Young people who play music from a phone at a desk want a small wireless speaker that is also an ornament: one that looks like an old television set, with a screen, little feet and a "rabbit ear" aerial. The aerial is for show and its rods must look slender. The speaker stands on a desk or hangs from a wrist cord, in dry rooms at 0 to 40 °C.

It plays by Bluetooth or from a microSD card (11 x 15 x 1 mm), and charges through a micro-USB B socket (mouth 6.9 x 1.85 mm) from a 5 V, 1 A phone supply, also while playing. Card, charging socket and two push buttons sit in one low row on the back. The sides and back show no joint line and no screw. A repair shop must be able to change the battery without breaking a part.

| Target or limit | Value |
|---|---|
| Yearly volume | 100,000 |
| Factory cost | at most 8 US dollars |
| Overall size, with aerial and feet | at most 75 wide, 100 high, 45 mm deep |
| Mass | at most 110 g |
| Electrical power into the loudspeaker at nominal battery voltage | at least 1 W |
| Music on one charge | at least 2.5 h |
| Bluetooth range in an open room | at least 10 m |
| Aerial rods | at most 4 mm thick |
| Load on a rod's tip, forward or back | 10 N |
| Push of the charging plug | 35 N |
| Press on the screen | 30 N |
| Wrist cord | up to 2 mm thick, pull 20 N |
| Finger force on a button | 1.5 to 3 N |
| Fall from a desk, 0.75 m | still plays, battery unharmed |

**Design reasoning**

**What loads a toy television**

Four loads shape the structure. The charging plug pushes forward with 35 N, low on the back. A hand catches an aerial tip with 10 N. A thumb presses the screen with 30 N. A cord pulls a corner with 20 N. The sound adds a demand of its own: the wave from the rear of the loudspeaker must not leak round to the front.

**Fitting a loudspeaker and a battery into the depth**

| Choice | Alternative | Why it loses |
|---|---|---|
| One 40 mm driver, 4 ohm, rated 3 W | Two of them side by side | 80 mm, over the 75 mm limit, and a second driver costs money |
| Flat 5 mm lithium-polymer cell behind the magnet | Round 18 mm cell there | 2 + 18 + 1.5 + 19.5 + 4 + 4.6 mm of dome = 49.6 mm, over 45 |
| Level board above the row of ports | Upright board on the back wall | A usual card socket holds the card parallel to its board, so the card could not enter from the back |
| One tub, closed at the front | Two half shells | A joint line crosses the sides |
| Screwed front under a peelable frame | Glued front | Changing the battery would break it |

The depth now adds up: wall 2, cell 5, foam 2, free gap 1.5, driver 19.5, baffle 2, bezel 2, in all 34 mm. The gap lets the cell swell by 30% of its thickness. The aerial's dome adds 4.6 mm.

**A cabinet that lets radio through**

The cabinet holds about 25 cm³ of wall. Cast aluminium would add 25 x 1.65 = 41 g to a 90 g product, which breaks the mass limit, and it would shut in the printed antenna. ABS does neither. Coloured cream throughout, it also needs no paint, which serves the cost aim. The bezel's pearl lacquer contains no metal, for the antenna's sake.

The tub has 2 mm walls and 0.5° of draft. Behind the ports the wall is thinned to 1 mm. The USB shell stands 0.7 mm beyond the board, so its mouth lies only 0.3 mm below the back's surface; a full wall would sink it by 1.3 mm.

**Closing the front without a leak**

The baffle lies on a ledge in the tub's mouth and laps it by 0.65 mm all round. Four hollow posts reach back to the housing's bosses, but end 0.1 mm short, so the rim lands first and the screws draw it tight. The driver's rim is glued into a seat behind the 36 mm opening, and the glue is the seal.

The grille is the mock screen: 0.8 mm aluminium with 1.8 mm holes at 3.2 mm pitch, 29% open. It bridges only the 36 mm opening and stands 1.6 mm ahead of the driver's surround. The bezel hides the screws, and a notch in its lower edge takes a blade.

**Where the plug's push goes**

The board slides into two grooves in the tub. Its front edge enters two forks on the baffle, each 1.2 mm wide, so 35 N / (2 x 1.2 x 1) = 15 MPa on ABS. The push lies below the lower screws. If the baffle rocks about the upper pair, the lower pair carries 35 x 42.2 / 36 = 41 N, about 21 N a screw. On some 4 mm of full thread that is 21 / (π x 2 x 4) = 0.8 MPa.

**Slender rods that bear a hand**

ABS rods fail even at the 4 mm limit. At the dome's edge, 28 mm from the tip, 10 x 28 / 6.28 mm³ = 45 MPa, above a yield of about 40. A zinc casting can be thinner: 3.5 mm at the root, 2.2 mm beyond a blended step. The thin part's start is worst, at 10 x 12.7 / 1.045 mm³ = 122 MPa against about 220. One solid casting is also cheaper than assembled tubes.

A screw from inside holds the aerial, so none shows. When a tip is pushed forward, the dome rocks on its rim and the screw sees 10 x 27.6 / 5.05 = 55 N. Under its head that is 55 / 6.8 mm² = 8 MPa on the ABS. A peg 9.5 mm below the spigot keeps the rods upright.

**Buttons on springs**

Both caps belong to one plate with 2 x 1 mm arms. A press closes a 0.15 mm gap and then moves the switch 0.3 mm. The arm adds about 0.3 N to the switch's 1.6 N, so the finger feels 1.9 N.

**Pieces and processes at 100,000 a year**

| Piece | Material | Process | What it asks of the shape |
|---|---|---|---|
| Housing | ABS | Injection moulding, with slides for feet and cord eyelet | Draft, thin ribs, cored bosses, ports along the draw |
| Baffle | ABS | Injection moulding | Everything along the draw |
| Button plate | ABS | Injection moulding, heat-staked to the housing | Hollow caps |
| Bezel | ABS | Injection moulding, lacquer | Masked back for the tape |
| Light guide | clear PC | Injection moulding | Draft away from its shoulder |
| Aerial | zinc | Die casting, bright plating, tinted lacquer | Rods in one parting plane, hollow dome |
| Grille | aluminium 5052-H32 | Piercing, blanking, painting | Holes and webs wider than the sheet is thick |
| Foam pad | EVA foam | Steel-rule die | Stock thickness, round corners |
| Main board | FR4, 1 mm | Etching, placing, reflow | Edges free for the grooves |

Driver, cell with protection board, sockets, switches, connectors, leads and thread-forming screws are bought.

**Order of assembly**

1. Screw the aerial to the housing from inside.
2. Lay in the button plate and stake it.
3. Slide in the soldered and tested board.
4. Tape in the cell, stick the foam on it and plug it in.
5. Glue the driver into the baffle, plug it in, and drive the four screws.
6. Glue in the grille, then tape on the bezel with its light guide.

**Check against the brief**

| Target | Verdict |
|---|---|
| Volume | Met by the choice of processes; tools serve 100,000 a year |
| Cost | Not costed; served by one driver, an unpainted cabinet and a one-piece aerial; parts, tools and labour must be priced before release |
| Size | Met: 67 wide, 89.4 high, 38.6 mm deep |
| Mass | Met: 90 g |
| Power into the loudspeaker | To be tested; 3.7² / (2 x 4) = 1.7 W before losses, 1.2 to 1.6 W expected |
| Music | To be tested; 400 mAh / 2.5 h allows 160 mA, and music should need about 130 |
| Charging while playing | To be tested; about 0.86 A expected of 1 A |
| Range | To be tested |
| Rooms at 0 to 40 °C | To be tested: the cell's heat when it charges and plays at 40 °C |
| Card and USB mouth | Met: 11.2 x 1.1 mm for the card, 6.9 x 1.85 mm for the plug |
| Rod thickness | Met: 3.6 mm at the balls |
| Rod load | Met: 122 MPa in the zinc, 8 MPa under the screw |
| Plug | Forks and screw threads hold, at 15 and 0.8 MPa in ABS that yields at about 40; the socket's soldered legs are to be tested |
| Screen | Met: about 140 MPa in the webs under a 10 mm fingertip, against 190 |
| Cord | Met for a single strand, not a doubled loop: the opening is 2.7 x 3.8 mm at its narrowest, and its height must grow from 3.8 to about 4.2 mm to pass two 2 mm strands freely; 20 / (2 x 7 mm²) = 1.4 MPa of shear in the corner bar |
| Finger force | Met at the switch's nominal force: 1.9 N; its data sheet must show at most 0.4 N less |
| Fall | To be tested |
| Seamless look, battery change | Met; the tapes and the foam pad are renewed |

I accept these weak spots:

- A fall on a tip can bend a rod, though the aerial unscrews.
- A steady tone at full power empties the cell in about 0.8 h.
- The wall is only 1 mm behind the ports and under the aerial's peg, and 1.2 mm at the lip round the baffle.
- The grille's holes outside the 36 mm opening are blind.
- The ports keep out no water.

These points stay open:

- The keys have no preload and may rattle; if they do in music, the button plate needs a soft pad.
- The ports leak a little air; a listening test must show whether they need a gasket.
- The Bluetooth processor is still to be chosen, so it and the printed antenna aren't in the model yet.
- Static discharge is untested, and must be tried at ports and aerial.

design.py (build123d, millimetres) builds the pieces and their assembly, and ends with product, the parts list, where each made piece names the folder of its shop programs. Its other words: bodies: what moves as one, the first standing still; joins: how the copies of a body hold; joints: a tree, each at 0 in the pose drawn; stops: copies that meet at the end of a range; followers: pushed along until they touch; cables: drawn only; order: each copy with the way it comes from, and how far; show: about six seconds of the product at work; set: formed after fitting; limbs: a latch, tab or flap that bends as part of its piece; yearly: how many are made in a year; spec: the ratings, loads, sizes and flows of such a product.

FILE: design.py
"""Retro TV mini wireless speaker: a moulded cabinet with a rabbit-ear aerial, one driver, a cell and a main board."""
import math

from build123d import *


# Sizes are as seen from the screen side: x to the right, y up from the cabinet's middle, z forward from its back face.
WIDTH, HEIGHT, DEPTH = 67, 68, 34
CORNER_R, BACK_R, RIM_R = 7.5, 3, 0.4
WALL, RIB, ROOT_R = 2, 1.2, 0.5
DRAFT, FIT = 0.5, 0.1
FOOT_D, FOOT_H, FOOT_X, FOOT_Z, FOOT_R = 3.6, 1.2, 21.8, 4.2, 0.6
EYE_X, EYE_Y, EYE_Z, EYE_W, EYE_H, EYE_SIDE_W = -29.8, 25, 6, 3, 4, 2.7

# Row of ports and buttons
ROW_Y = -25.9
USB_OPENING, USB_BEVEL = (7.8, 2.9), 0.9  # for a micro-USB B socket and plug
CARD_X, CARD_OPENING = 13.6, (14.5, 2.1)  # for a microSD card, 11 x 15 x 1
LEAD_IN = 0.3  # chamfers lead the board and the USB shell in
BUTTON_X = (-11, -23.2)
CAP_D, CAP_PLAY, CAP_PROUD, CAP_R, DISH = 7, 0.3, 0.25, 0.4, 0.55
PORT_WALL, PORT_BAY = 1, (-5.6, 22.4)  # thinned wall behind the ports

# Aerial
AERIAL_Y, DOME_D, DOME_H, DOME_RIM = 19, 18.7, 4.6, 0.7
ROD_ANGLE, ROD_Z, ROD_STEP, ROD_LENGTH = 27, -2.3, 24.3, 37.5
ROD_ROOT_D, ROD_STEP_D, ROD_TOP_D, BALL_D, SHOULDER_R = 3.5, 3.1, 2.2, 3.6, 0.6
DOME_WALL, SPIGOT_Y, SPIGOT_H, SPIGOT_PILOT_D, AERIAL_SCREW_L = 1.5, 4.5, 2.5, 1.85, 6  # a screw draws the dome's spigot into a cup of the back wall
PEG_Y, PEG_D, PEG_H = -5, 3, 0.9  # keys the aerial upright, in a blind hole behind the cell

# Button plate behind the caps
LEAF, ARM_W, FLANGE_D, CAP_WALL, STEM_D = 1, 2, 8.4, 1.1, 2
BAR_Y, BAR_H = -11.5, 5
PIN_PITCH, PIN_D, PIN_HEAD, PIN_SLOT = 16, 1.6, (2.8, 0.8), 2
BAR_X = sum(BUTTON_X) / 2
PINS = [(BAR_X + side * PIN_PITCH / 2, BAR_Y) for side in (-1, 1)]

# Front: baffle, grille and bezel
LEDGE, LIP_PLAY, PLATE = 0.8, 0.15, 2
BEZEL_Z = DEPTH - PLATE
BAFFLE_Z = BEZEL_Z - PLATE
SCREW_PITCH, SCREW_D, SCREW_L, PILOT_D, SCREW_HOLE_D = (54, 36), 2, 8, 1.6, 2.4
BOSS_D, BOSS_TOP, POST_D, WELL_D, POST_FLOOR = 4.4, 11, 6.6, 4.4, 1.5
POST_Z = BOSS_TOP + FIT  # the baffle's rim lands first, so the screws draw it tight on the ledge
SCREEN_Y, SCREEN, SCREEN_R, SCREEN_BEVEL = 3, (46, 42), 8, 1.2
GRILLE_T, GRILLE_RECESS, GRILLE_LAP, MESH_D, MESH_PITCH = 0.8, 0.9, 2, 1.8, 3.2
DOWEL_PITCH, DOWEL_D, PRY_W, PRY_NOTCH, PRY_POCKET = 55, 1.8, 6, 1.5, 3.5
LAMP_PITCH, LAMP_H, LAMP_D, LAMP_BODY_D = 3.2, 0.6, 2.4, 4  # two side-view lamps on the board's front edge
SEAT_PLAY = 0.25  # round the driver, grille, dowels and light guide

# Driver, cell and pad
DRIVER_D, DRIVER_H, DRIVER_RIM, CONE_D, MAGNET_D, MAGNET_H, SEAT_H = 40, 19.5, 2.5, 36, 28, 8, 3
TAG_X, TAG_Y, TAG_Z = 4, -19, -7
CELL, CELL_Y, CELL_PLAY, CRADLE_H, CRADLE_L, CRADLE_PITCH = (37, 25, 5), 6, 0.5, 2.5, 8, 22
PAD, PAD_R = (22, 18, 2), 2

# Main board, level, with its parts hanging under it; its own y is the cabinet's z
BOARD_T, BOARD_W, BOARD_R, BOARD_BACK = 1, 62, 1, 3.8
BOARD_PLAY, BOARD_STOP = 0.15, 0.3
BOARD_FRONT, GROOVE = BAFFLE_Z - BOARD_STOP, BOARD_T + 2 * BOARD_PLAY
GUIDE_W, GUIDE_T, GUIDE_L = 2, 1.4, 24
FORK_X, FORK_W, FORK_H, FORK_MOUTH, FORK_GRIP = 22, 5.2, 3, 3.2, 1
USB, USB_MOUTH, USB_OVERHANG = (7.5, 2.4, 5), (6.9, 1.85), 0.7  # micro-USB B, without flared lips
CARD_SOCKET, CARD_WAY, CARD_SETBACK = (13.85, 1.7, 15.95), (11.2, 1.1, 14.2), 0.1  # microSD, push-push; a latched card stands 0.5 out of the back, and is pushed 0.8 to free it
SWITCH, PLUNGER, PLUNGER_OUT, STROKE, STEM_GAP, SWITCH_Z = (4.7, 1.65, 3.5), (2.6, 0.9, 1.5), 1, 0.3, 0.15, 6.1
LEAD_D, LEAD_PITCH, PLUG_END, PLUG_T, PLUG_H = 0.9, 1.25, 1.5, 3.2, 5.7  # PicoBlade connectors, standing on top of the board
CELL_PLUG, DRIVER_PLUG = (0, 16.3), (20, 19.4)
PARTS_Y = ROW_Y + USB[1] / 2
BOARD_Y, BOARD_TOP, LAMP_Y = PARTS_Y + BOARD_T / 2, PARTS_Y + BOARD_T, PARTS_Y - LAMP_H / 2
USB_Z = PORT_WALL - USB_OVERHANG
CARD_Y, CARD_Z = PARTS_Y - CARD_SOCKET[1] / 2, PORT_WALL + CARD_SETBACK
PLUNGER_Z = SWITCH_Z - SWITCH[2] / 2 - PLUNGER_OUT

ON_BASE = (Align.CENTER, Align.CENTER, Align.MIN)
SLOPE = math.tan(math.radians(DRAFT))


def level(z):
    return Plane.XY.offset(z)


def outline(inset, z=DEPTH):
    """The cabinet's drafted section at depth z, inset from its outside."""
    inset += (DEPTH - z) * SLOPE
    return RectangleRounded(WIDTH - 2 * inset, HEIGHT - 2 * inset, CORNER_R - inset)


def screen(lap=0):
    return RectangleRounded(SCREEN[0] + 2 * lap, SCREEN[1] + 2 * lap, SCREEN_R + lap)


def usb_section(width, height, bevel, radius):
    """A micro-USB B outline, its bevelled corners up."""
    with BuildSketch() as section:
        Rectangle(width, height)
        chamfer(section.vertices().group_by(Axis.Y)[-1], bevel)
        fillet(section.vertices(), radius)
    return section.sketch


def eyelet_side():
    """The eyelet's side opening, from the back opening out through the wall."""
    with BuildPart() as opening:
        with BuildSketch(Plane.YZ.offset(EYE_X - EYE_W / 2 + FIT)), Locations((EYE_Y, EYE_Z)):
            Rectangle(EYE_H - 2 * FIT, EYE_SIDE_W)
        extrude(amount=-2 * WALL, taper=-1)
    return opening.part


def aerial_seats(play=0):
    """The aerial's peg and spigot, where they enter the back wall."""
    with BuildSketch() as seats:
        for y, d in ((PEG_Y, PEG_D), (SPIGOT_Y, BOSS_D)):
            with Locations((0, y)):
                Circle((d + play) / 2)
    return seats.faces().sort_by(Axis.Y)


def make_housing(staked=True):
    with BuildPart() as housing:
        # Tub, with a ledge all round on which the baffle shuts the sound chamber
        with BuildSketch(level(DEPTH)):
            outline(0)
        extrude(amount=-DEPTH, taper=DRAFT)
        fillet(housing.edges().group_by(Axis.Z)[0], BACK_R)
        fillet(housing.edges().group_by(Axis.Z)[-1], RIM_R)
        with BuildSketch(level(DEPTH)):
            outline(WALL)
        extrude(amount=WALL - DEPTH, taper=DRAFT, mode=Mode.SUBTRACT)
        fillet(housing.faces().filter_by(Plane.XY).sort_by(Axis.Z)[1].edges(), BACK_R - WALL)
        with BuildSketch(level(DEPTH)):
            outline(WALL - LEDGE)
        extrude(amount=BAFFLE_Z - DEPTH, taper=DRAFT, mode=Mode.SUBTRACT)

        # Feet
        with BuildSketch(Plane.XZ.offset(HEIGHT / 2 - WALL / 2)), Locations((0, DEPTH / 2)):
            with GridLocations(2 * FOOT_X, DEPTH - 2 * FOOT_Z, 2, 2):
                Circle(FOOT_D / 2)
        extrude(amount=FOOT_H + WALL / 2, taper=3)
        fillet(housing.edges().group_by(Axis.Y)[0], FOOT_R)

        # Screw bosses, tied to the side walls
        screw_x, in_wall = SCREW_PITCH[0] / 2, WIDTH / 2 - WALL / 2 - DEPTH * SLOPE
        with BuildSketch(level(WALL)), GridLocations(*SCREW_PITCH, 2, 2):
            Circle(BOSS_D / 2)
        extrude(amount=BOSS_TOP - WALL, taper=DRAFT)
        fillet(housing.edges(Select.LAST).group_by(Axis.Z)[0], ROOT_R)
        with BuildSketch(level(WALL)), GridLocations(screw_x + in_wall, SCREW_PITCH[1], 2, 2):
            Rectangle(in_wall - screw_x, RIB)
        extrude(amount=BOSS_TOP - 2 * WALL, taper=DRAFT)
        with BuildSketch(level(BOSS_TOP)), GridLocations(*SCREW_PITCH, 2, 2):
            Circle(PILOT_D / 2)
        extrude(amount=WALL - BOSS_TOP, taper=DRAFT, mode=Mode.SUBTRACT)
        with Locations(level(BOSS_TOP)), GridLocations(*SCREW_PITCH, 2, 2):
            CounterSinkHole(PILOT_D / 4, SCREW_D / 2 + FIT, 1, 60)

        # Board guides, chamfered at the mouth, and the cell's cradle
        guide_w = GUIDE_W + WALL / 2
        with BuildSketch(level(WALL)), Locations((0, BOARD_Y)):
            with GridLocations(2 * in_wall - guide_w, GROOVE + GUIDE_T, 2, 2):
                Rectangle(guide_w, GUIDE_T)
        extrude(amount=GUIDE_L, taper=DRAFT)
        tips = housing.edges(Select.LAST).filter_by(Axis.X).group_by(Axis.Z)[-1]
        chamfer(tips.filter_by_position(Axis.Y, BOARD_Y - GROOVE, BOARD_Y + GROOVE), LEAD_IN)
        with BuildSketch(level(WALL)), Locations((0, CELL_Y)):
            with GridLocations(CRADLE_PITCH, CELL[1] + 2 * CELL_PLAY + RIB, 2, 2):
                Rectangle(CRADLE_L, RIB)
            with GridLocations(CELL[0] + 2 * CELL_PLAY + RIB, 0, 2, 1):
                Rectangle(RIB, 2 * CRADLE_L)
        extrude(amount=CRADLE_H, taper=DRAFT)
        fillet(housing.edges(Select.LAST).group_by(Axis.Z)[0], RIB / 4)

        # Lanyard eyelet: a walled passage round the corner
        eye_inner, eye_floor = EYE_X + EYE_W / 2 + RIB, EYE_Z + EYE_SIDE_W / 2 + FIT
        with BuildSketch(level(WALL)), Locations(((eye_inner - in_wall) / 2, EYE_Y)):
            Rectangle(eye_inner + in_wall, EYE_H + 2 * RIB)
        extrude(amount=eye_floor + RIB - WALL, taper=DRAFT)
        with BuildSketch(), Locations((EYE_X, EYE_Y)):
            Rectangle(EYE_W, EYE_H)
        extrude(amount=eye_floor, taper=DRAFT, mode=Mode.SUBTRACT)
        add(eyelet_side(), mode=Mode.SUBTRACT)

        # Ports, in a bay that also takes the board's tongue
        bay_top, bay_bottom = BOARD_Y + GROOVE / 2, ROW_Y - USB_OPENING[1] / 2 - PORT_WALL
        with BuildSketch(level(PORT_WALL)), Locations((sum(PORT_BAY) / 2, (bay_top + bay_bottom) / 2)):
            RectangleRounded(PORT_BAY[1] - PORT_BAY[0], bay_top - bay_bottom, 0.3)
        extrude(amount=WALL - PORT_WALL, mode=Mode.SUBTRACT)
        with BuildSketch(), Locations((0, ROW_Y)):
            add(usb_section(*USB_OPENING, USB_BEVEL, 0.4))
        extrude(amount=PORT_WALL, mode=Mode.SUBTRACT)
        chamfer(housing.edges(Select.LAST).group_by(Axis.Z)[-1], LEAD_IN)
        with BuildSketch(), Locations((CARD_X, CARD_Y)):
            Rectangle(*CARD_OPENING)
        extrude(amount=PORT_WALL, mode=Mode.SUBTRACT)

        # Cup for the aerial's spigot and screw, and the hole for its peg
        with BuildSketch(level(WALL)), Locations((0, AERIAL_Y + SPIGOT_Y)):
            Circle(BOSS_D / 2 + POST_FLOOR)
        extrude(amount=SPIGOT_H + POST_FLOOR - WALL, taper=1)
        fillet(housing.edges(Select.LAST).group_by(Axis.Z)[0], ROOT_R)
        for seat, depth in zip(aerial_seats(FIT), (PEG_H + FIT, SPIGOT_H)):
            extrude(Pos(0, AERIAL_Y) * seat, depth, taper=1, mode=Mode.SUBTRACT)
        with Locations((0, AERIAL_Y + SPIGOT_Y)):
            Hole(SCREW_HOLE_D / 2)

        # Dished button holes, and stakes for the button plate: each a head, or the straight stud of the same volume
        hole_r, (head_d, head_h) = CAP_D / 2 + CAP_PLAY, PIN_HEAD
        with Locations(*[Location((x, ROW_Y, 0), (180, 0, 0)) for x in BUTTON_X]):
            CounterSinkHole(hole_r, hole_r + DISH, WALL, 90)
        with Locations(level(WALL)), Locations(*PINS):
            Cylinder(PIN_D / 2, LEAF, align=ON_BASE)
            with Locations(level(LEAF)):
                end_d = head_d if staked else PIN_D
                Cylinder(end_d / 2, head_h * (head_d / end_d) ** 2, align=ON_BASE)
    return housing.part


def aerial_rod():
    """One rod with its blended step and its ball, along y from the dome's axis."""
    ball_r, top_r, step_r = BALL_D / 2, ROD_TOP_D / 2, ROD_STEP_D / 2
    neck, slant = ROD_LENGTH - math.sqrt(ball_r ** 2 - top_r ** 2), (step_r - top_r) / 2
    with BuildPart() as rod:
        with BuildSketch() as half:
            with BuildLine():
                Polyline((0, ROD_LENGTH + ball_r), (0, ROD_ROOT_D), (ROD_ROOT_D / 2, ROD_ROOT_D), (step_r, ROD_STEP - slant), (top_r, ROD_STEP + slant), (top_r, neck))
                ThreePointArc((top_r, neck), (ball_r, ROD_LENGTH), (0, ROD_LENGTH + ball_r))
            make_face()
            fillet(half.vertices().sort_by_distance((step_r, ROD_STEP, 0))[:2], SHOULDER_R)
        revolve(axis=Axis.Y)
    return rod.part


def dome(radius, height):
    """A spherical cap on a short rim, standing behind z = 0."""
    rise = height - DOME_RIM
    sphere_r = (radius ** 2 + rise ** 2) / (2 * rise)
    with BuildPart() as cap:
        with BuildSketch(Plane.XZ):
            with BuildLine():
                Polyline((0, -height), (0, 0), (radius, 0), (radius, -DOME_RIM))
                RadiusArc((radius, -DOME_RIM), (0, -height), sphere_r)
            make_face()
        revolve(axis=Axis.Z)
    return cap.part


def make_aerial():
    with BuildPart() as hollow:
        add(dome(DOME_D / 2 - DOME_WALL, DOME_H - DOME_WALL))
        extrude(aerial_seats(), -DOME_H, taper=-1, mode=Mode.SUBTRACT)
        fillet(hollow.edges(Select.LAST).filter_by_position(Axis.Z, -DOME_H, -DOME_RIM), ROOT_R)
    with BuildPart() as aerial:
        add(dome(DOME_D / 2, DOME_H))
        with Locations(*[Location((0, 0, ROD_Z), side * ROD_ANGLE) for side in (-1, 1)]):
            add(aerial_rod())
        # A web under each rod's root fills the undercut over the dome's skirt
        with BuildSketch(level(ROD_Z)):
            with Locations(*[Rot(Z=side * ROD_ANGLE) * Pos(0, ROD_ROOT_D) for side in (-1, 1)]):
                Rectangle(ROD_ROOT_D + FIT, DOME_D / 2, align=(Align.CENTER, Align.MIN))
            Circle(DOME_D / 2, mode=Mode.INTERSECT)
        extrude(amount=-ROD_Z)
        add(hollow.part, mode=Mode.SUBTRACT)
        # Peg, and spigot with its cored pilot hole
        for seat, height in zip(aerial_seats(), (PEG_H, SPIGOT_H)):
            extrude(seat, height, taper=1)
        with BuildSketch(level(SPIGOT_H)), Locations((0, SPIGOT_Y)):
            Circle(SPIGOT_PILOT_D / 2)
        extrude(amount=POST_FLOOR - AERIAL_SCREW_L - 0.5, taper=1, mode=Mode.SUBTRACT)
    return aerial.part


def make_button_plate():
    """Two hollow caps on spring arms, located by a close hole and a slot; z = 0 lies on the inside of the back wall."""
    caps, face = [(x, ROW_Y) for x in BUTTON_X], -WALL - CAP_PROUD
    with BuildPart() as plate:
        with BuildSketch() as leaf:
            with Locations((BAR_X, BAR_Y)):
                Rectangle(PIN_PITCH + BAR_H, BAR_H)
            with Locations(*caps):
                Circle(FLANGE_D / 2)
                Rectangle(ARM_W, BAR_Y - ROW_Y, align=(Align.CENTER, Align.MIN))
            fillet(leaf.vertices().filter_by_position(Axis.Y, ROW_Y + 1, 0), 0.5)
            with Locations(PINS[0]):
                Circle((PIN_D + FIT) / 2, mode=Mode.SUBTRACT)
            with Locations(PINS[1]):
                SlotOverall(PIN_SLOT, PIN_D + FIT, mode=Mode.SUBTRACT)
        extrude(amount=LEAF)
        with BuildSketch(), Locations(*caps):
            Circle(CAP_D / 2)
        extrude(amount=face, taper=1)
        fillet(plate.edges().group_by(Axis.Z)[0], CAP_R)
        with BuildSketch(level(LEAF)), Locations(*caps):
            Circle(CAP_D / 2 - CAP_WALL)
        extrude(amount=face + CAP_WALL - LEAF, taper=1, mode=Mode.SUBTRACT)
        with BuildSketch(level(face + CAP_WALL)), Locations(*caps):
            Circle(STEM_D / 2)
        extrude(amount=PLUNGER_Z - STEM_GAP + CAP_PROUD - CAP_WALL, taper=1)
    return plate.part


def make_baffle():
    """Carries the driver, and reaches the housing's bosses with four hollow posts; z = 0 is its back face"""
    reach = BAFFLE_Z - POST_Z
    with BuildPart() as baffle:
        with BuildSketch():
            outline(WALL - LEDGE + LIP_PLAY, BAFFLE_Z)
            with Locations((0, SCREEN_Y)):
                Circle(CONE_D / 2, mode=Mode.SUBTRACT)
            with Locations((0, LAMP_Y)):
                SlotCenterToCenter(LAMP_PITCH, LAMP_BODY_D + 2 * SEAT_PLAY, mode=Mode.SUBTRACT)
            with GridLocations(DOWEL_PITCH, DOWEL_PITCH, 2, 2):
                Circle(DOWEL_D / 2 + SEAT_PLAY, mode=Mode.SUBTRACT)
        extrude(amount=PLATE)
        with BuildSketch(level(PLATE)), Locations((0, SCREEN_Y)):
            screen(GRILLE_LAP + SEAT_PLAY)
        extrude(amount=-GRILLE_RECESS, mode=Mode.SUBTRACT)

        # Driver seat
        with BuildSketch(), Locations((0, SCREEN_Y)):
            Circle(DRIVER_D / 2 + SEAT_PLAY + RIB)
            Circle(DRIVER_D / 2 + SEAT_PLAY, mode=Mode.SUBTRACT)
        extrude(amount=-SEAT_H, taper=DRAFT)
        fillet(baffle.edges(Select.LAST).group_by(Axis.Z)[-1].sort_by(SortBy.LENGTH)[-1], ROOT_R)

        # Two forks funnel the board's front edge in and take the plug's push; their narrow floors crush if the board is long
        notch, mouth, tip = (BOARD_T + FIT) / 2, FORK_MOUTH / 2, (FORK_MOUTH + FORK_W) / 4
        prong = [(FORK_W / 2, 0), (tip, -FORK_H), (mouth, -FORK_H), (notch, -BOARD_STOP - FORK_GRIP), (notch, -BOARD_STOP)]
        with BuildSketch(Plane.YZ.offset(-FORK_X), Plane.YZ.offset(FORK_X)), Locations((BOARD_Y, 0)):
            Polygon(*[(-y, z) for y, z in prong], *prong[::-1], align=None)
        extrude(amount=RIB / 2, both=True)

        # Posts, with a well for each screw
        with BuildSketch(level(-reach)), GridLocations(*SCREW_PITCH, 2, 2):
            Circle(POST_D / 2)
        extrude(amount=reach, taper=-DRAFT)
        fillet(baffle.edges(Select.LAST).group_by(Axis.Z)[-1], ROOT_R)
        with BuildSketch(level(POST_FLOOR - reach)), GridLocations(*SCREW_PITCH, 2, 2):
            Circle(WELL_D / 2)
        extrude(amount=reach + PLATE, taper=-DRAFT, mode=Mode.SUBTRACT)
        with GridLocations(*SCREW_PITCH, 2, 2):
            Hole(SCREW_HOLE_D / 2)
    return baffle.part


def mesh_holes():
    """Centres of the staggered holes that lie within the screen."""
    rise, count = MESH_PITCH * math.sin(math.radians(60)), int(max(SCREEN) / MESH_PITCH)
    grid = [((i + j % 2 / 2) * MESH_PITCH, j * rise) for j in range(-count, count) for i in range(-count, count)]
    past = lambda v, size: max(abs(v) - size / 2 + SCREEN_R, 0)
    return [(x, y) for x, y in grid if math.hypot(past(x, SCREEN[0]), past(y, SCREEN[1])) <= SCREEN_R - MESH_D / 2]


def make_grille():
    """The mock screen"""
    with BuildPart() as grille:
        with BuildSketch():
            screen(GRILLE_LAP)
            with Locations(*mesh_holes()):
                Circle(MESH_D / 2, mode=Mode.SUBTRACT)
        extrude(amount=GRILLE_T)
    return grille.part


def pry_notch(reach):
    """A notch that reaches so far into the bezel's bottom edge."""
    with BuildSketch() as notch, Locations((0, WALL - LEDGE + LIP_PLAY - HEIGHT / 2)):
        RectangleRounded(PRY_W, 2 * reach, ROOT_R)
    return notch.sketch


def make_bezel():
    """Frames the screen and hides the screws; a blade under the lip of the bottom notch peels it off its tape"""
    with BuildPart() as bezel:
        with BuildSketch():
            outline(WALL - LEDGE + LIP_PLAY, BEZEL_Z)
        extrude(amount=PLATE, taper=1)
        fillet(bezel.edges().group_by(Axis.Z)[-1], RIM_R)
        with BuildSketch(), Locations((0, SCREEN_Y)):
            screen()
        extrude(amount=PLATE, mode=Mode.SUBTRACT)
        chamfer(bezel.faces().sort_by(Axis.Z)[-1].inner_wires()[0].edges(), SCREEN_BEVEL)
        with BuildSketch(), Locations((0, LAMP_Y)):
            SlotCenterToCenter(LAMP_PITCH, LAMP_D + 2 * FIT)
        extrude(amount=PLATE, mode=Mode.SUBTRACT)
        extrude(pry_notch(PRY_NOTCH), PLATE, mode=Mode.SUBTRACT)
        extrude(pry_notch(PRY_POCKET), PLATE / 2, mode=Mode.SUBTRACT)
        with BuildSketch(), GridLocations(DOWEL_PITCH, DOWEL_PITCH, 2, 2):
            Circle(DOWEL_D / 2)
        extrude(amount=-PLATE)
        chamfer(bezel.edges().group_by(Axis.Z)[0], 0.3)
    return bezel.part


def make_light_guide():
    """Stands straight in front of both lamps, and plugs the way for air; z = 0 is its shoulder on the bezel's back"""
    with BuildPart() as guide:
        with BuildSketch():
            SlotCenterToCenter(LAMP_PITCH, LAMP_BODY_D)
        extrude(amount=-PLATE, taper=1)
        with BuildSketch():
            SlotCenterToCenter(LAMP_PITCH, LAMP_D)
        extrude(amount=PLATE, taper=1)
    return guide.part


def make_foam_pad():
    """Soft EVA sponge that guards the cell in a knock; it stands 1.5 clear of the magnet, so the cell is free to swell"""
    with BuildPart() as pad:
        with BuildSketch():
            RectangleRounded(*PAD[:2], PAD_R)
        extrude(amount=PAD[2])
    return pad.part


def board_corners():
    """The board's outline, with a tongue that brings the sockets up to the thinned wall."""
    left, right, half = PORT_BAY[0] + 3 * FIT, PORT_BAY[1] - 3 * FIT, BOARD_W / 2
    return [(-half, BOARD_BACK), (left, BOARD_BACK), (left, PORT_WALL), (right, PORT_WALL), (right, BOARD_BACK), (half, BOARD_BACK), (half, BOARD_FRONT), (-half, BOARD_FRONT)]


def make_main_board():
    with BuildPart() as board:
        with BuildSketch() as shape:
            Polygon(*board_corners(), align=None)
            fillet(shape.vertices(), BOARD_R)
        extrude(amount=BOARD_T)
    return board.part

def make_usb_socket():
    """Micro-USB B, its mouth at z = 0: shell, and a tongue of 5 x 0.6; its pins and legs are left off"""
    with BuildPart() as socket:
        with BuildSketch():
            add(usb_section(*USB[:2], 1, 0.4))
        extrude(amount=USB[2])
        with BuildSketch():
            add(usb_section(*USB_MOUTH, 0.85, 0.2))
        extrude(amount=4, mode=Mode.SUBTRACT)
        with Locations((0, -0.35, 0.8)):
            Box(5, 0.6, 3.2, align=ON_BASE)
    return socket.part


def make_card_socket():
    """MicroSD, its mouth at z = 0; steel cover and black body drawn as one"""
    with BuildPart() as socket:
        Box(*CARD_SOCKET, align=ON_BASE)
        with Locations((-0.4, -0.1)):
            Box(*CARD_WAY, align=ON_BASE, mode=Mode.SUBTRACT)
    return socket.part


def make_switch_body():
    with BuildPart() as body:
        Box(*SWITCH)
        with Locations((0, 0, -SWITCH[2] / 2)):
            Box(PLUNGER[0] + FIT, PLUNGER[1] + FIT, PLUNGER[2] - PLUNGER_OUT + STROKE, align=ON_BASE, mode=Mode.SUBTRACT)
    return body.part


def make_switch_plunger():
    with BuildPart() as plunger:
        Box(*PLUNGER, align=ON_BASE)
    return plunger.part


def make_driver():
    """Rim at z = 0, with dust cap, cone, surround, basket, magnet and two solder tags"""
    rim, cone, magnet, neck = DRIVER_D / 2, CONE_D / 2, MAGNET_D / 2, MAGNET_H - DRIVER_H
    with BuildPart() as driver:
        with BuildSketch(Plane.XZ):
            with BuildLine():
                Polyline((cone, -2), (cone, 0), (rim, 0), (rim, -DRIVER_RIM), (cone, -DRIVER_RIM), (cone - 2, neck + 3), (magnet - 2, neck + 1.5),
                         (magnet - 2, neck), (magnet, neck), (magnet, -DRIVER_H), (0, -DRIVER_H), (0, -3))
                RadiusArc((0, -3), (7, -5.5), 11)
                Line((7, -5.5), (cone - 4, -2))
                ThreePointArc((cone - 4, -2), (cone - 2, -0.5), (cone, -2))
            make_face()
        revolve(axis=Axis.Z)
        with Locations((-TAG_X, TAG_Y, TAG_Z), (TAG_X, TAG_Y, TAG_Z)):
            Box(2.5, 5, 0.5, align=(Align.CENTER, Align.MIN, Align.CENTER))
    return driver.part


def make_cell():
    """Pouch with its protection board taped across one end"""
    with BuildPart() as cell:
        Box(*CELL, align=ON_BASE)
        fillet(cell.edges().filter_by(Axis.X), 1.2)
    return cell.part


def make_connector(ways):
    """Upright header with the leads' plug in it, drawn as one"""
    with BuildPart() as connector:
        Box((ways - 1) * LEAD_PITCH + 2 * PLUG_END, PLUG_T, PLUG_H, align=ON_BASE)
    return connector.part


def make_screw(length):
    head_d, head_h = 3.8, 1.66
    with BuildPart() as screw:
        with BuildSketch(Plane.XZ):
            Polygon((0, -length), (0.2, -length), (SCREW_D / 2, 1.6 - length), (SCREW_D / 2, 0), (head_d / 2, 0), (head_d / 2, 0.96), (1.3, head_h), (0, head_h), align=None)
        revolve(axis=Axis.Z)
    return screw.part


# The cabinet stands on its feet with its back toward -y.
CABINET = Plane((0, 0, FOOT_H + HEIGHT / 2), x_dir=(-1, 0, 0), z_dir=(0, 1, 0)).location


def at(x, y, z):
    return CABINET * Pos(x, y, z)


def point(x, y, z):
    return [round(v, 3) for v in at(x, y, z).position]


if __name__ == "__main__":
    switch_body, switch_plunger, screw = make_switch_body(), make_switch_plunger(), make_screw(SCREW_L)
    switch_y = PARTS_Y - SWITCH[1] / 2
    assembly = Compound(children=[
        at(0, 0, 0) * make_housing(),  # Housing-1
        at(0, AERIAL_Y, 0) * make_aerial(),  # Aerial-1
        at(0, AERIAL_Y + SPIGOT_Y, SPIGOT_H + POST_FLOOR) * make_screw(AERIAL_SCREW_L),  # Aerial screw-1
        at(0, 0, WALL) * make_button_plate(),  # Button plate-1
        at(0, BOARD_TOP, 0) * Rot(X=90) * make_main_board(),  # Main board-1
        at(0, ROW_Y, USB_Z) * make_usb_socket(),  # USB socket-1
        at(CARD_X, CARD_Y, CARD_Z) * make_card_socket(),  # Card socket-1
        *[at(x, switch_y, SWITCH_Z) * switch_body for x in BUTTON_X],  # Switch body
        *[at(x, switch_y, PLUNGER_Z) * switch_plunger for x in BUTTON_X],  # Switch plunger
        at(CELL_PLUG[0], BOARD_TOP, CELL_PLUG[1]) * Rot(X=-90) * make_connector(3),  # Cell connector-1
        at(DRIVER_PLUG[0], BOARD_TOP, DRIVER_PLUG[1]) * Rot(X=-90) * make_connector(2),  # Driver connector-1
        at(0, CELL_Y, WALL) * make_cell(),  # Cell-1
        at(0, CELL_Y, WALL + CELL[2]) * make_foam_pad(),  # Foam pad-1
        at(0, 0, BAFFLE_Z) * make_baffle(),  # Baffle-1
        at(0, SCREEN_Y, BAFFLE_Z) * make_driver(),  # Driver-1
        *[at(0, 0, POST_Z + POST_FLOOR) * place * screw for place in GridLocations(*SCREW_PITCH, 2, 2)],  # Screw
        at(0, SCREEN_Y, BEZEL_Z - GRILLE_RECESS) * make_grille(),  # Grille-1
        at(0, 0, BEZEL_Z) * make_bezel(),  # Bezel-1
        at(0, LAMP_Y, BEZEL_Z) * make_light_guide(),  # Light guide-1
    ])

CREAM, ROSE_GOLD = "#f1eee0 plastic", "#e6b8a8"
TACT_SWITCH = "side-push tactile switch 4.7 x 3.5, 1.6 N, 0.3 travel, 12 V 50 mA"
FRONT, BACK, UP, DOWN = [0, 1, 0], [0, -1, 0], [0, 0, 1], [0, 0, -1]
KEYS = list(zip(("power", "mode"), BUTTON_X, (1, 2)))
ARM_ROOT = BAR_Y - BAR_H / 2
KEY_ANGLE = round(math.degrees((STEM_GAP + STROKE) / (ARM_ROOT - ROW_Y)), 2)
PLUG_TOP = BOARD_TOP + PLUG_H


def lead(colour, *way):
    return {"d": LEAD_D, "finish": f"{colour} plastic", "through": [["cabinet", point(*place), heading] for place, heading in way]}


product = {
    "name": "Retro TV mini wireless speaker",
    "yearly": 100000,
    "pieces": {
        "Housing": {"folder": "housing", "material": "ABS", "finish": CREAM, "set": True},
        "Aerial": {"folder": "aerial", "material": "zinc", "finish": f"{ROSE_GOLD} chrome"},
        "Button plate": {"folder": "button_plate", "material": "ABS", "finish": CREAM},
        "Baffle": {"folder": "baffle", "material": "ABS", "finish": "black plastic"},
        "Grille": {"folder": "grille", "material": "aluminium 5052-H32", "finish": "dark grey paint"},
        "Bezel": {"folder": "bezel", "material": "ABS", "finish": f"{ROSE_GOLD} paint"},  # pearl lacquer without metal, which lets the radio through
        "Light guide": {"folder": "light_guide", "material": "PC", "finish": "clear"},
        "Foam pad": {"folder": "foam_pad", "material": "foam", "finish": "black foam"},
        "Main board": {"folder": "main_board", "material": "FR4", "finish": "green plastic"},  # solder mask
        "USB socket": {"bought": "micro-USB B socket, 5 V 1.8 A, with through-hole shell legs", "finish": "stainless steel", "inside": "black plastic", "grams": 0.3},
        "Card socket": {"bought": "microSD socket, push-push", "finish": "dark grey plastic", "inside": "black plastic", "grams": 0.5},
        "Switch body": {"bought": TACT_SWITCH, "finish": "stainless steel", "grams": 0.08},
        "Switch plunger": {"bought": TACT_SWITCH, "finish": "black plastic", "grams": 0.01},
        "Cell": {"bought": "lithium-polymer cell 502535, 3.7 V 400 mAh 2C, with protection board and 10k NTC thermistor", "finish": "blue plastic", "grams": 9},
        "Cell connector": {"bought": "wire-to-board connector, 1.25 pitch, 3 ways, 1 A", "finish": "white plastic", "grams": 0.1},
        "Driver connector": {"bought": "wire-to-board connector, 1.25 pitch, 2 ways, 1 A", "finish": "white plastic", "grams": 0.1},
        "Driver": {"bought": "loudspeaker driver 40 mm, 4 ohm 3 W", "finish": "blackened steel", "grams": 28},
        "Screw": {"bought": f"TAPPING {SCREW_D}x{SCREW_L}"},
        "Aerial screw": {"bought": f"TAPPING {SCREW_D}x{AERIAL_SCREW_L}"},
    },
    "bodies": {"cabinet": ["Housing-1"], **{f"{key} plunger": [f"Switch plunger-{n}"] for key, x, n in KEYS}},
    "joins": [
        ["Housing-1", "Button plate-1", "stake"],
        *[[part, "Main board-1", "solder"] for part in ("USB socket-1", "Card socket-1", "Switch body-1", "Switch body-2", "Cell connector-1", "Driver connector-1")],
        ["Cell-1", "Housing-1", "glue"],  # double-sided tape
        ["Foam pad-1", "Cell-1", "glue"],  # self-adhesive
        ["Driver-1", "Baffle-1", "glue"],  # a closed bead, which is also the seal
        ["Grille-1", "Baffle-1", "glue"],
        ["Light guide-1", "Bezel-1", "glue"],
        ["Bezel-1", "Baffle-1", "glue"],  # peelable double-sided tape all round, which also seals the baffle's small holes
    ],
    "joints": [{"name": f"{key} switch", "type": "slide", "on": "cabinet", "moves": f"{key} plunger", "at": point(x, PARTS_Y - SWITCH[1] / 2, PLUNGER_Z), "axis": FRONT, "range": [0, STROKE]}
               for key, x, n in KEYS],
    "limbs": [{"name": f"{key} key", "of": "Button plate-1", "box": [[x - CAP_D + 2, ROW_Y - CAP_D, -2 * WALL], [x + CAP_D - 2, ARM_ROOT, WALL]],
               "at": point(x, ARM_ROOT, WALL + LEAF / 2), "axis": [1, 0, 0], "range": [0, KEY_ANGLE]} for key, x, n in KEYS],
    "followers": [{"joint": f"{key} switch", "between": [f"Switch plunger-{n}", f"{key} key"], "toward": -1} for key, x, n in KEYS],
    "stops": [{"joint": f"{key} switch", "at": STROKE, "between": [f"Switch plunger-{n}", f"Switch body-{n}"]} for key, x, n in KEYS],
    "cables": [
        # The cell's leads have slack for plugging in, and the driver's a loop, so that the baffle can lie beside the housing; all keep away from the radio's antenna
        *[lead(colour, ((CELL[0] / 2 - 1, CELL_Y - CELL[1] / 2, WALL + CELL[2] / 2 + (k - 1) * LEAD_PITCH), DOWN),
               ((12, -21 + k * LEAD_PITCH, 8 + k * LEAD_PITCH), [0.8, 0.6, 0]),
               ((4, -14, 12.5 + k * LEAD_PITCH), [0.8, 0.6, 0]),
               ((CELL_PLUG[0] + (k - 1) * LEAD_PITCH, PLUG_TOP, CELL_PLUG[1]), DOWN)) for k, colour in enumerate(("red", "black", "white"))],
        *[lead(colour, ((side * TAG_X, SCREEN_Y + TAG_Y, BAFFLE_Z + TAG_Z), DOWN),
               ((9, -19 - side * 0.7, 23 - side * 0.7), [-1, 0, 0.2]),
               ((17 + side * 0.7, -6, 22), UP),
               ((19 + side * 0.7, 10, 17), BACK),
               ((20 + side * 0.7, -4, 13), DOWN),
               ((DRIVER_PLUG[0] + side * LEAD_PITCH / 2, PLUG_TOP, DRIVER_PLUG[1]), DOWN)) for colour, side in (("red", -1), ("black", 1))],
    ],
    "order": [
        {"put": ["Housing-1"]},
        {"put": ["Aerial-1"], "from": BACK, "travel": 10},
        {"put": ["Aerial screw-1"], "from": FRONT, "travel": 40},
        {"put": ["Button plate-1"], "from": FRONT, "travel": 40},
        {"group": "electronics", "steps": [
            {"put": ["Main board-1"]},
            {"put": ["USB socket-1", "Card socket-1"], "from": DOWN, "travel": 10},
            *[{"put": [f"Switch body-{n}", f"Switch plunger-{n}"], "from": DOWN, "travel": 10} for key, x, n in KEYS],
            {"put": ["Cell connector-1", "Driver connector-1"], "from": UP, "travel": 10}]},
        {"put": ["@electronics"], "from": FRONT, "travel": 40},  # dry, in its grooves; cell and driver are plugged in afterwards
        {"put": ["Cell-1"], "from": FRONT, "travel": 40},
        {"put": ["Foam pad-1"], "from": FRONT, "travel": 35},
        {"group": "front", "steps": [{"put": ["Baffle-1"]}, {"put": ["Driver-1"], "from": BACK, "travel": 25}]},
        {"put": ["@front"], "from": FRONT, "travel": 30},
        {"put": [f"Screw-{n}" for n in range(1, 5)], "from": FRONT, "travel": 35},
        {"put": ["Grille-1"], "from": FRONT, "travel": 10},
        {"group": "frame", "steps": [{"put": ["Bezel-1"]}, {"put": ["Light guide-1"], "from": BACK, "travel": 8}]},
        {"put": ["@frame"], "from": FRONT, "travel": 10},
    ],
    "show": [
        {"move": {"power key": KEY_ANGLE}, "seconds": 1},
        {"light": True, "seconds": 1},
        {"move": {"power key": 0}, "seconds": 1},
        {"move": {"mode key": KEY_ANGLE}, "seconds": 1},
        {"move": {"mode key": 0}, "seconds": 1},
        {"light": True, "seconds": 1},
    ],
    "spec": {
        "size": [WIDTH, DEPTH + DOME_H, None], "grams": 90, "volts": 3.7, "run_hours": 3,  # hours of music; a steady tone at full power empties the cell in 0.8
        "watts": 3,  # the driver's rating; the amplifier gives it 1.2 to 1.6 W from the cell and about 2 W from USB
        "loads": [{"on": "USB socket-1", "newtons": 35, "way": FRONT},
                  {"on": "Aerial-1", "newtons": 10, "way": BACK, "at": point(ROD_LENGTH * math.sin(math.radians(ROD_ANGLE)), AERIAL_Y + ROD_LENGTH * math.cos(math.radians(ROD_ANGLE)), ROD_Z)},
                  {"on": "Grille-1", "newtons": 30, "way": BACK}],
        "work": [{"drive": f"{key} key", "by": "finger", "out": f"{key} switch", "travel": STROKE, "newtons": 1.6} for key, x, n in KEYS],
    },
}
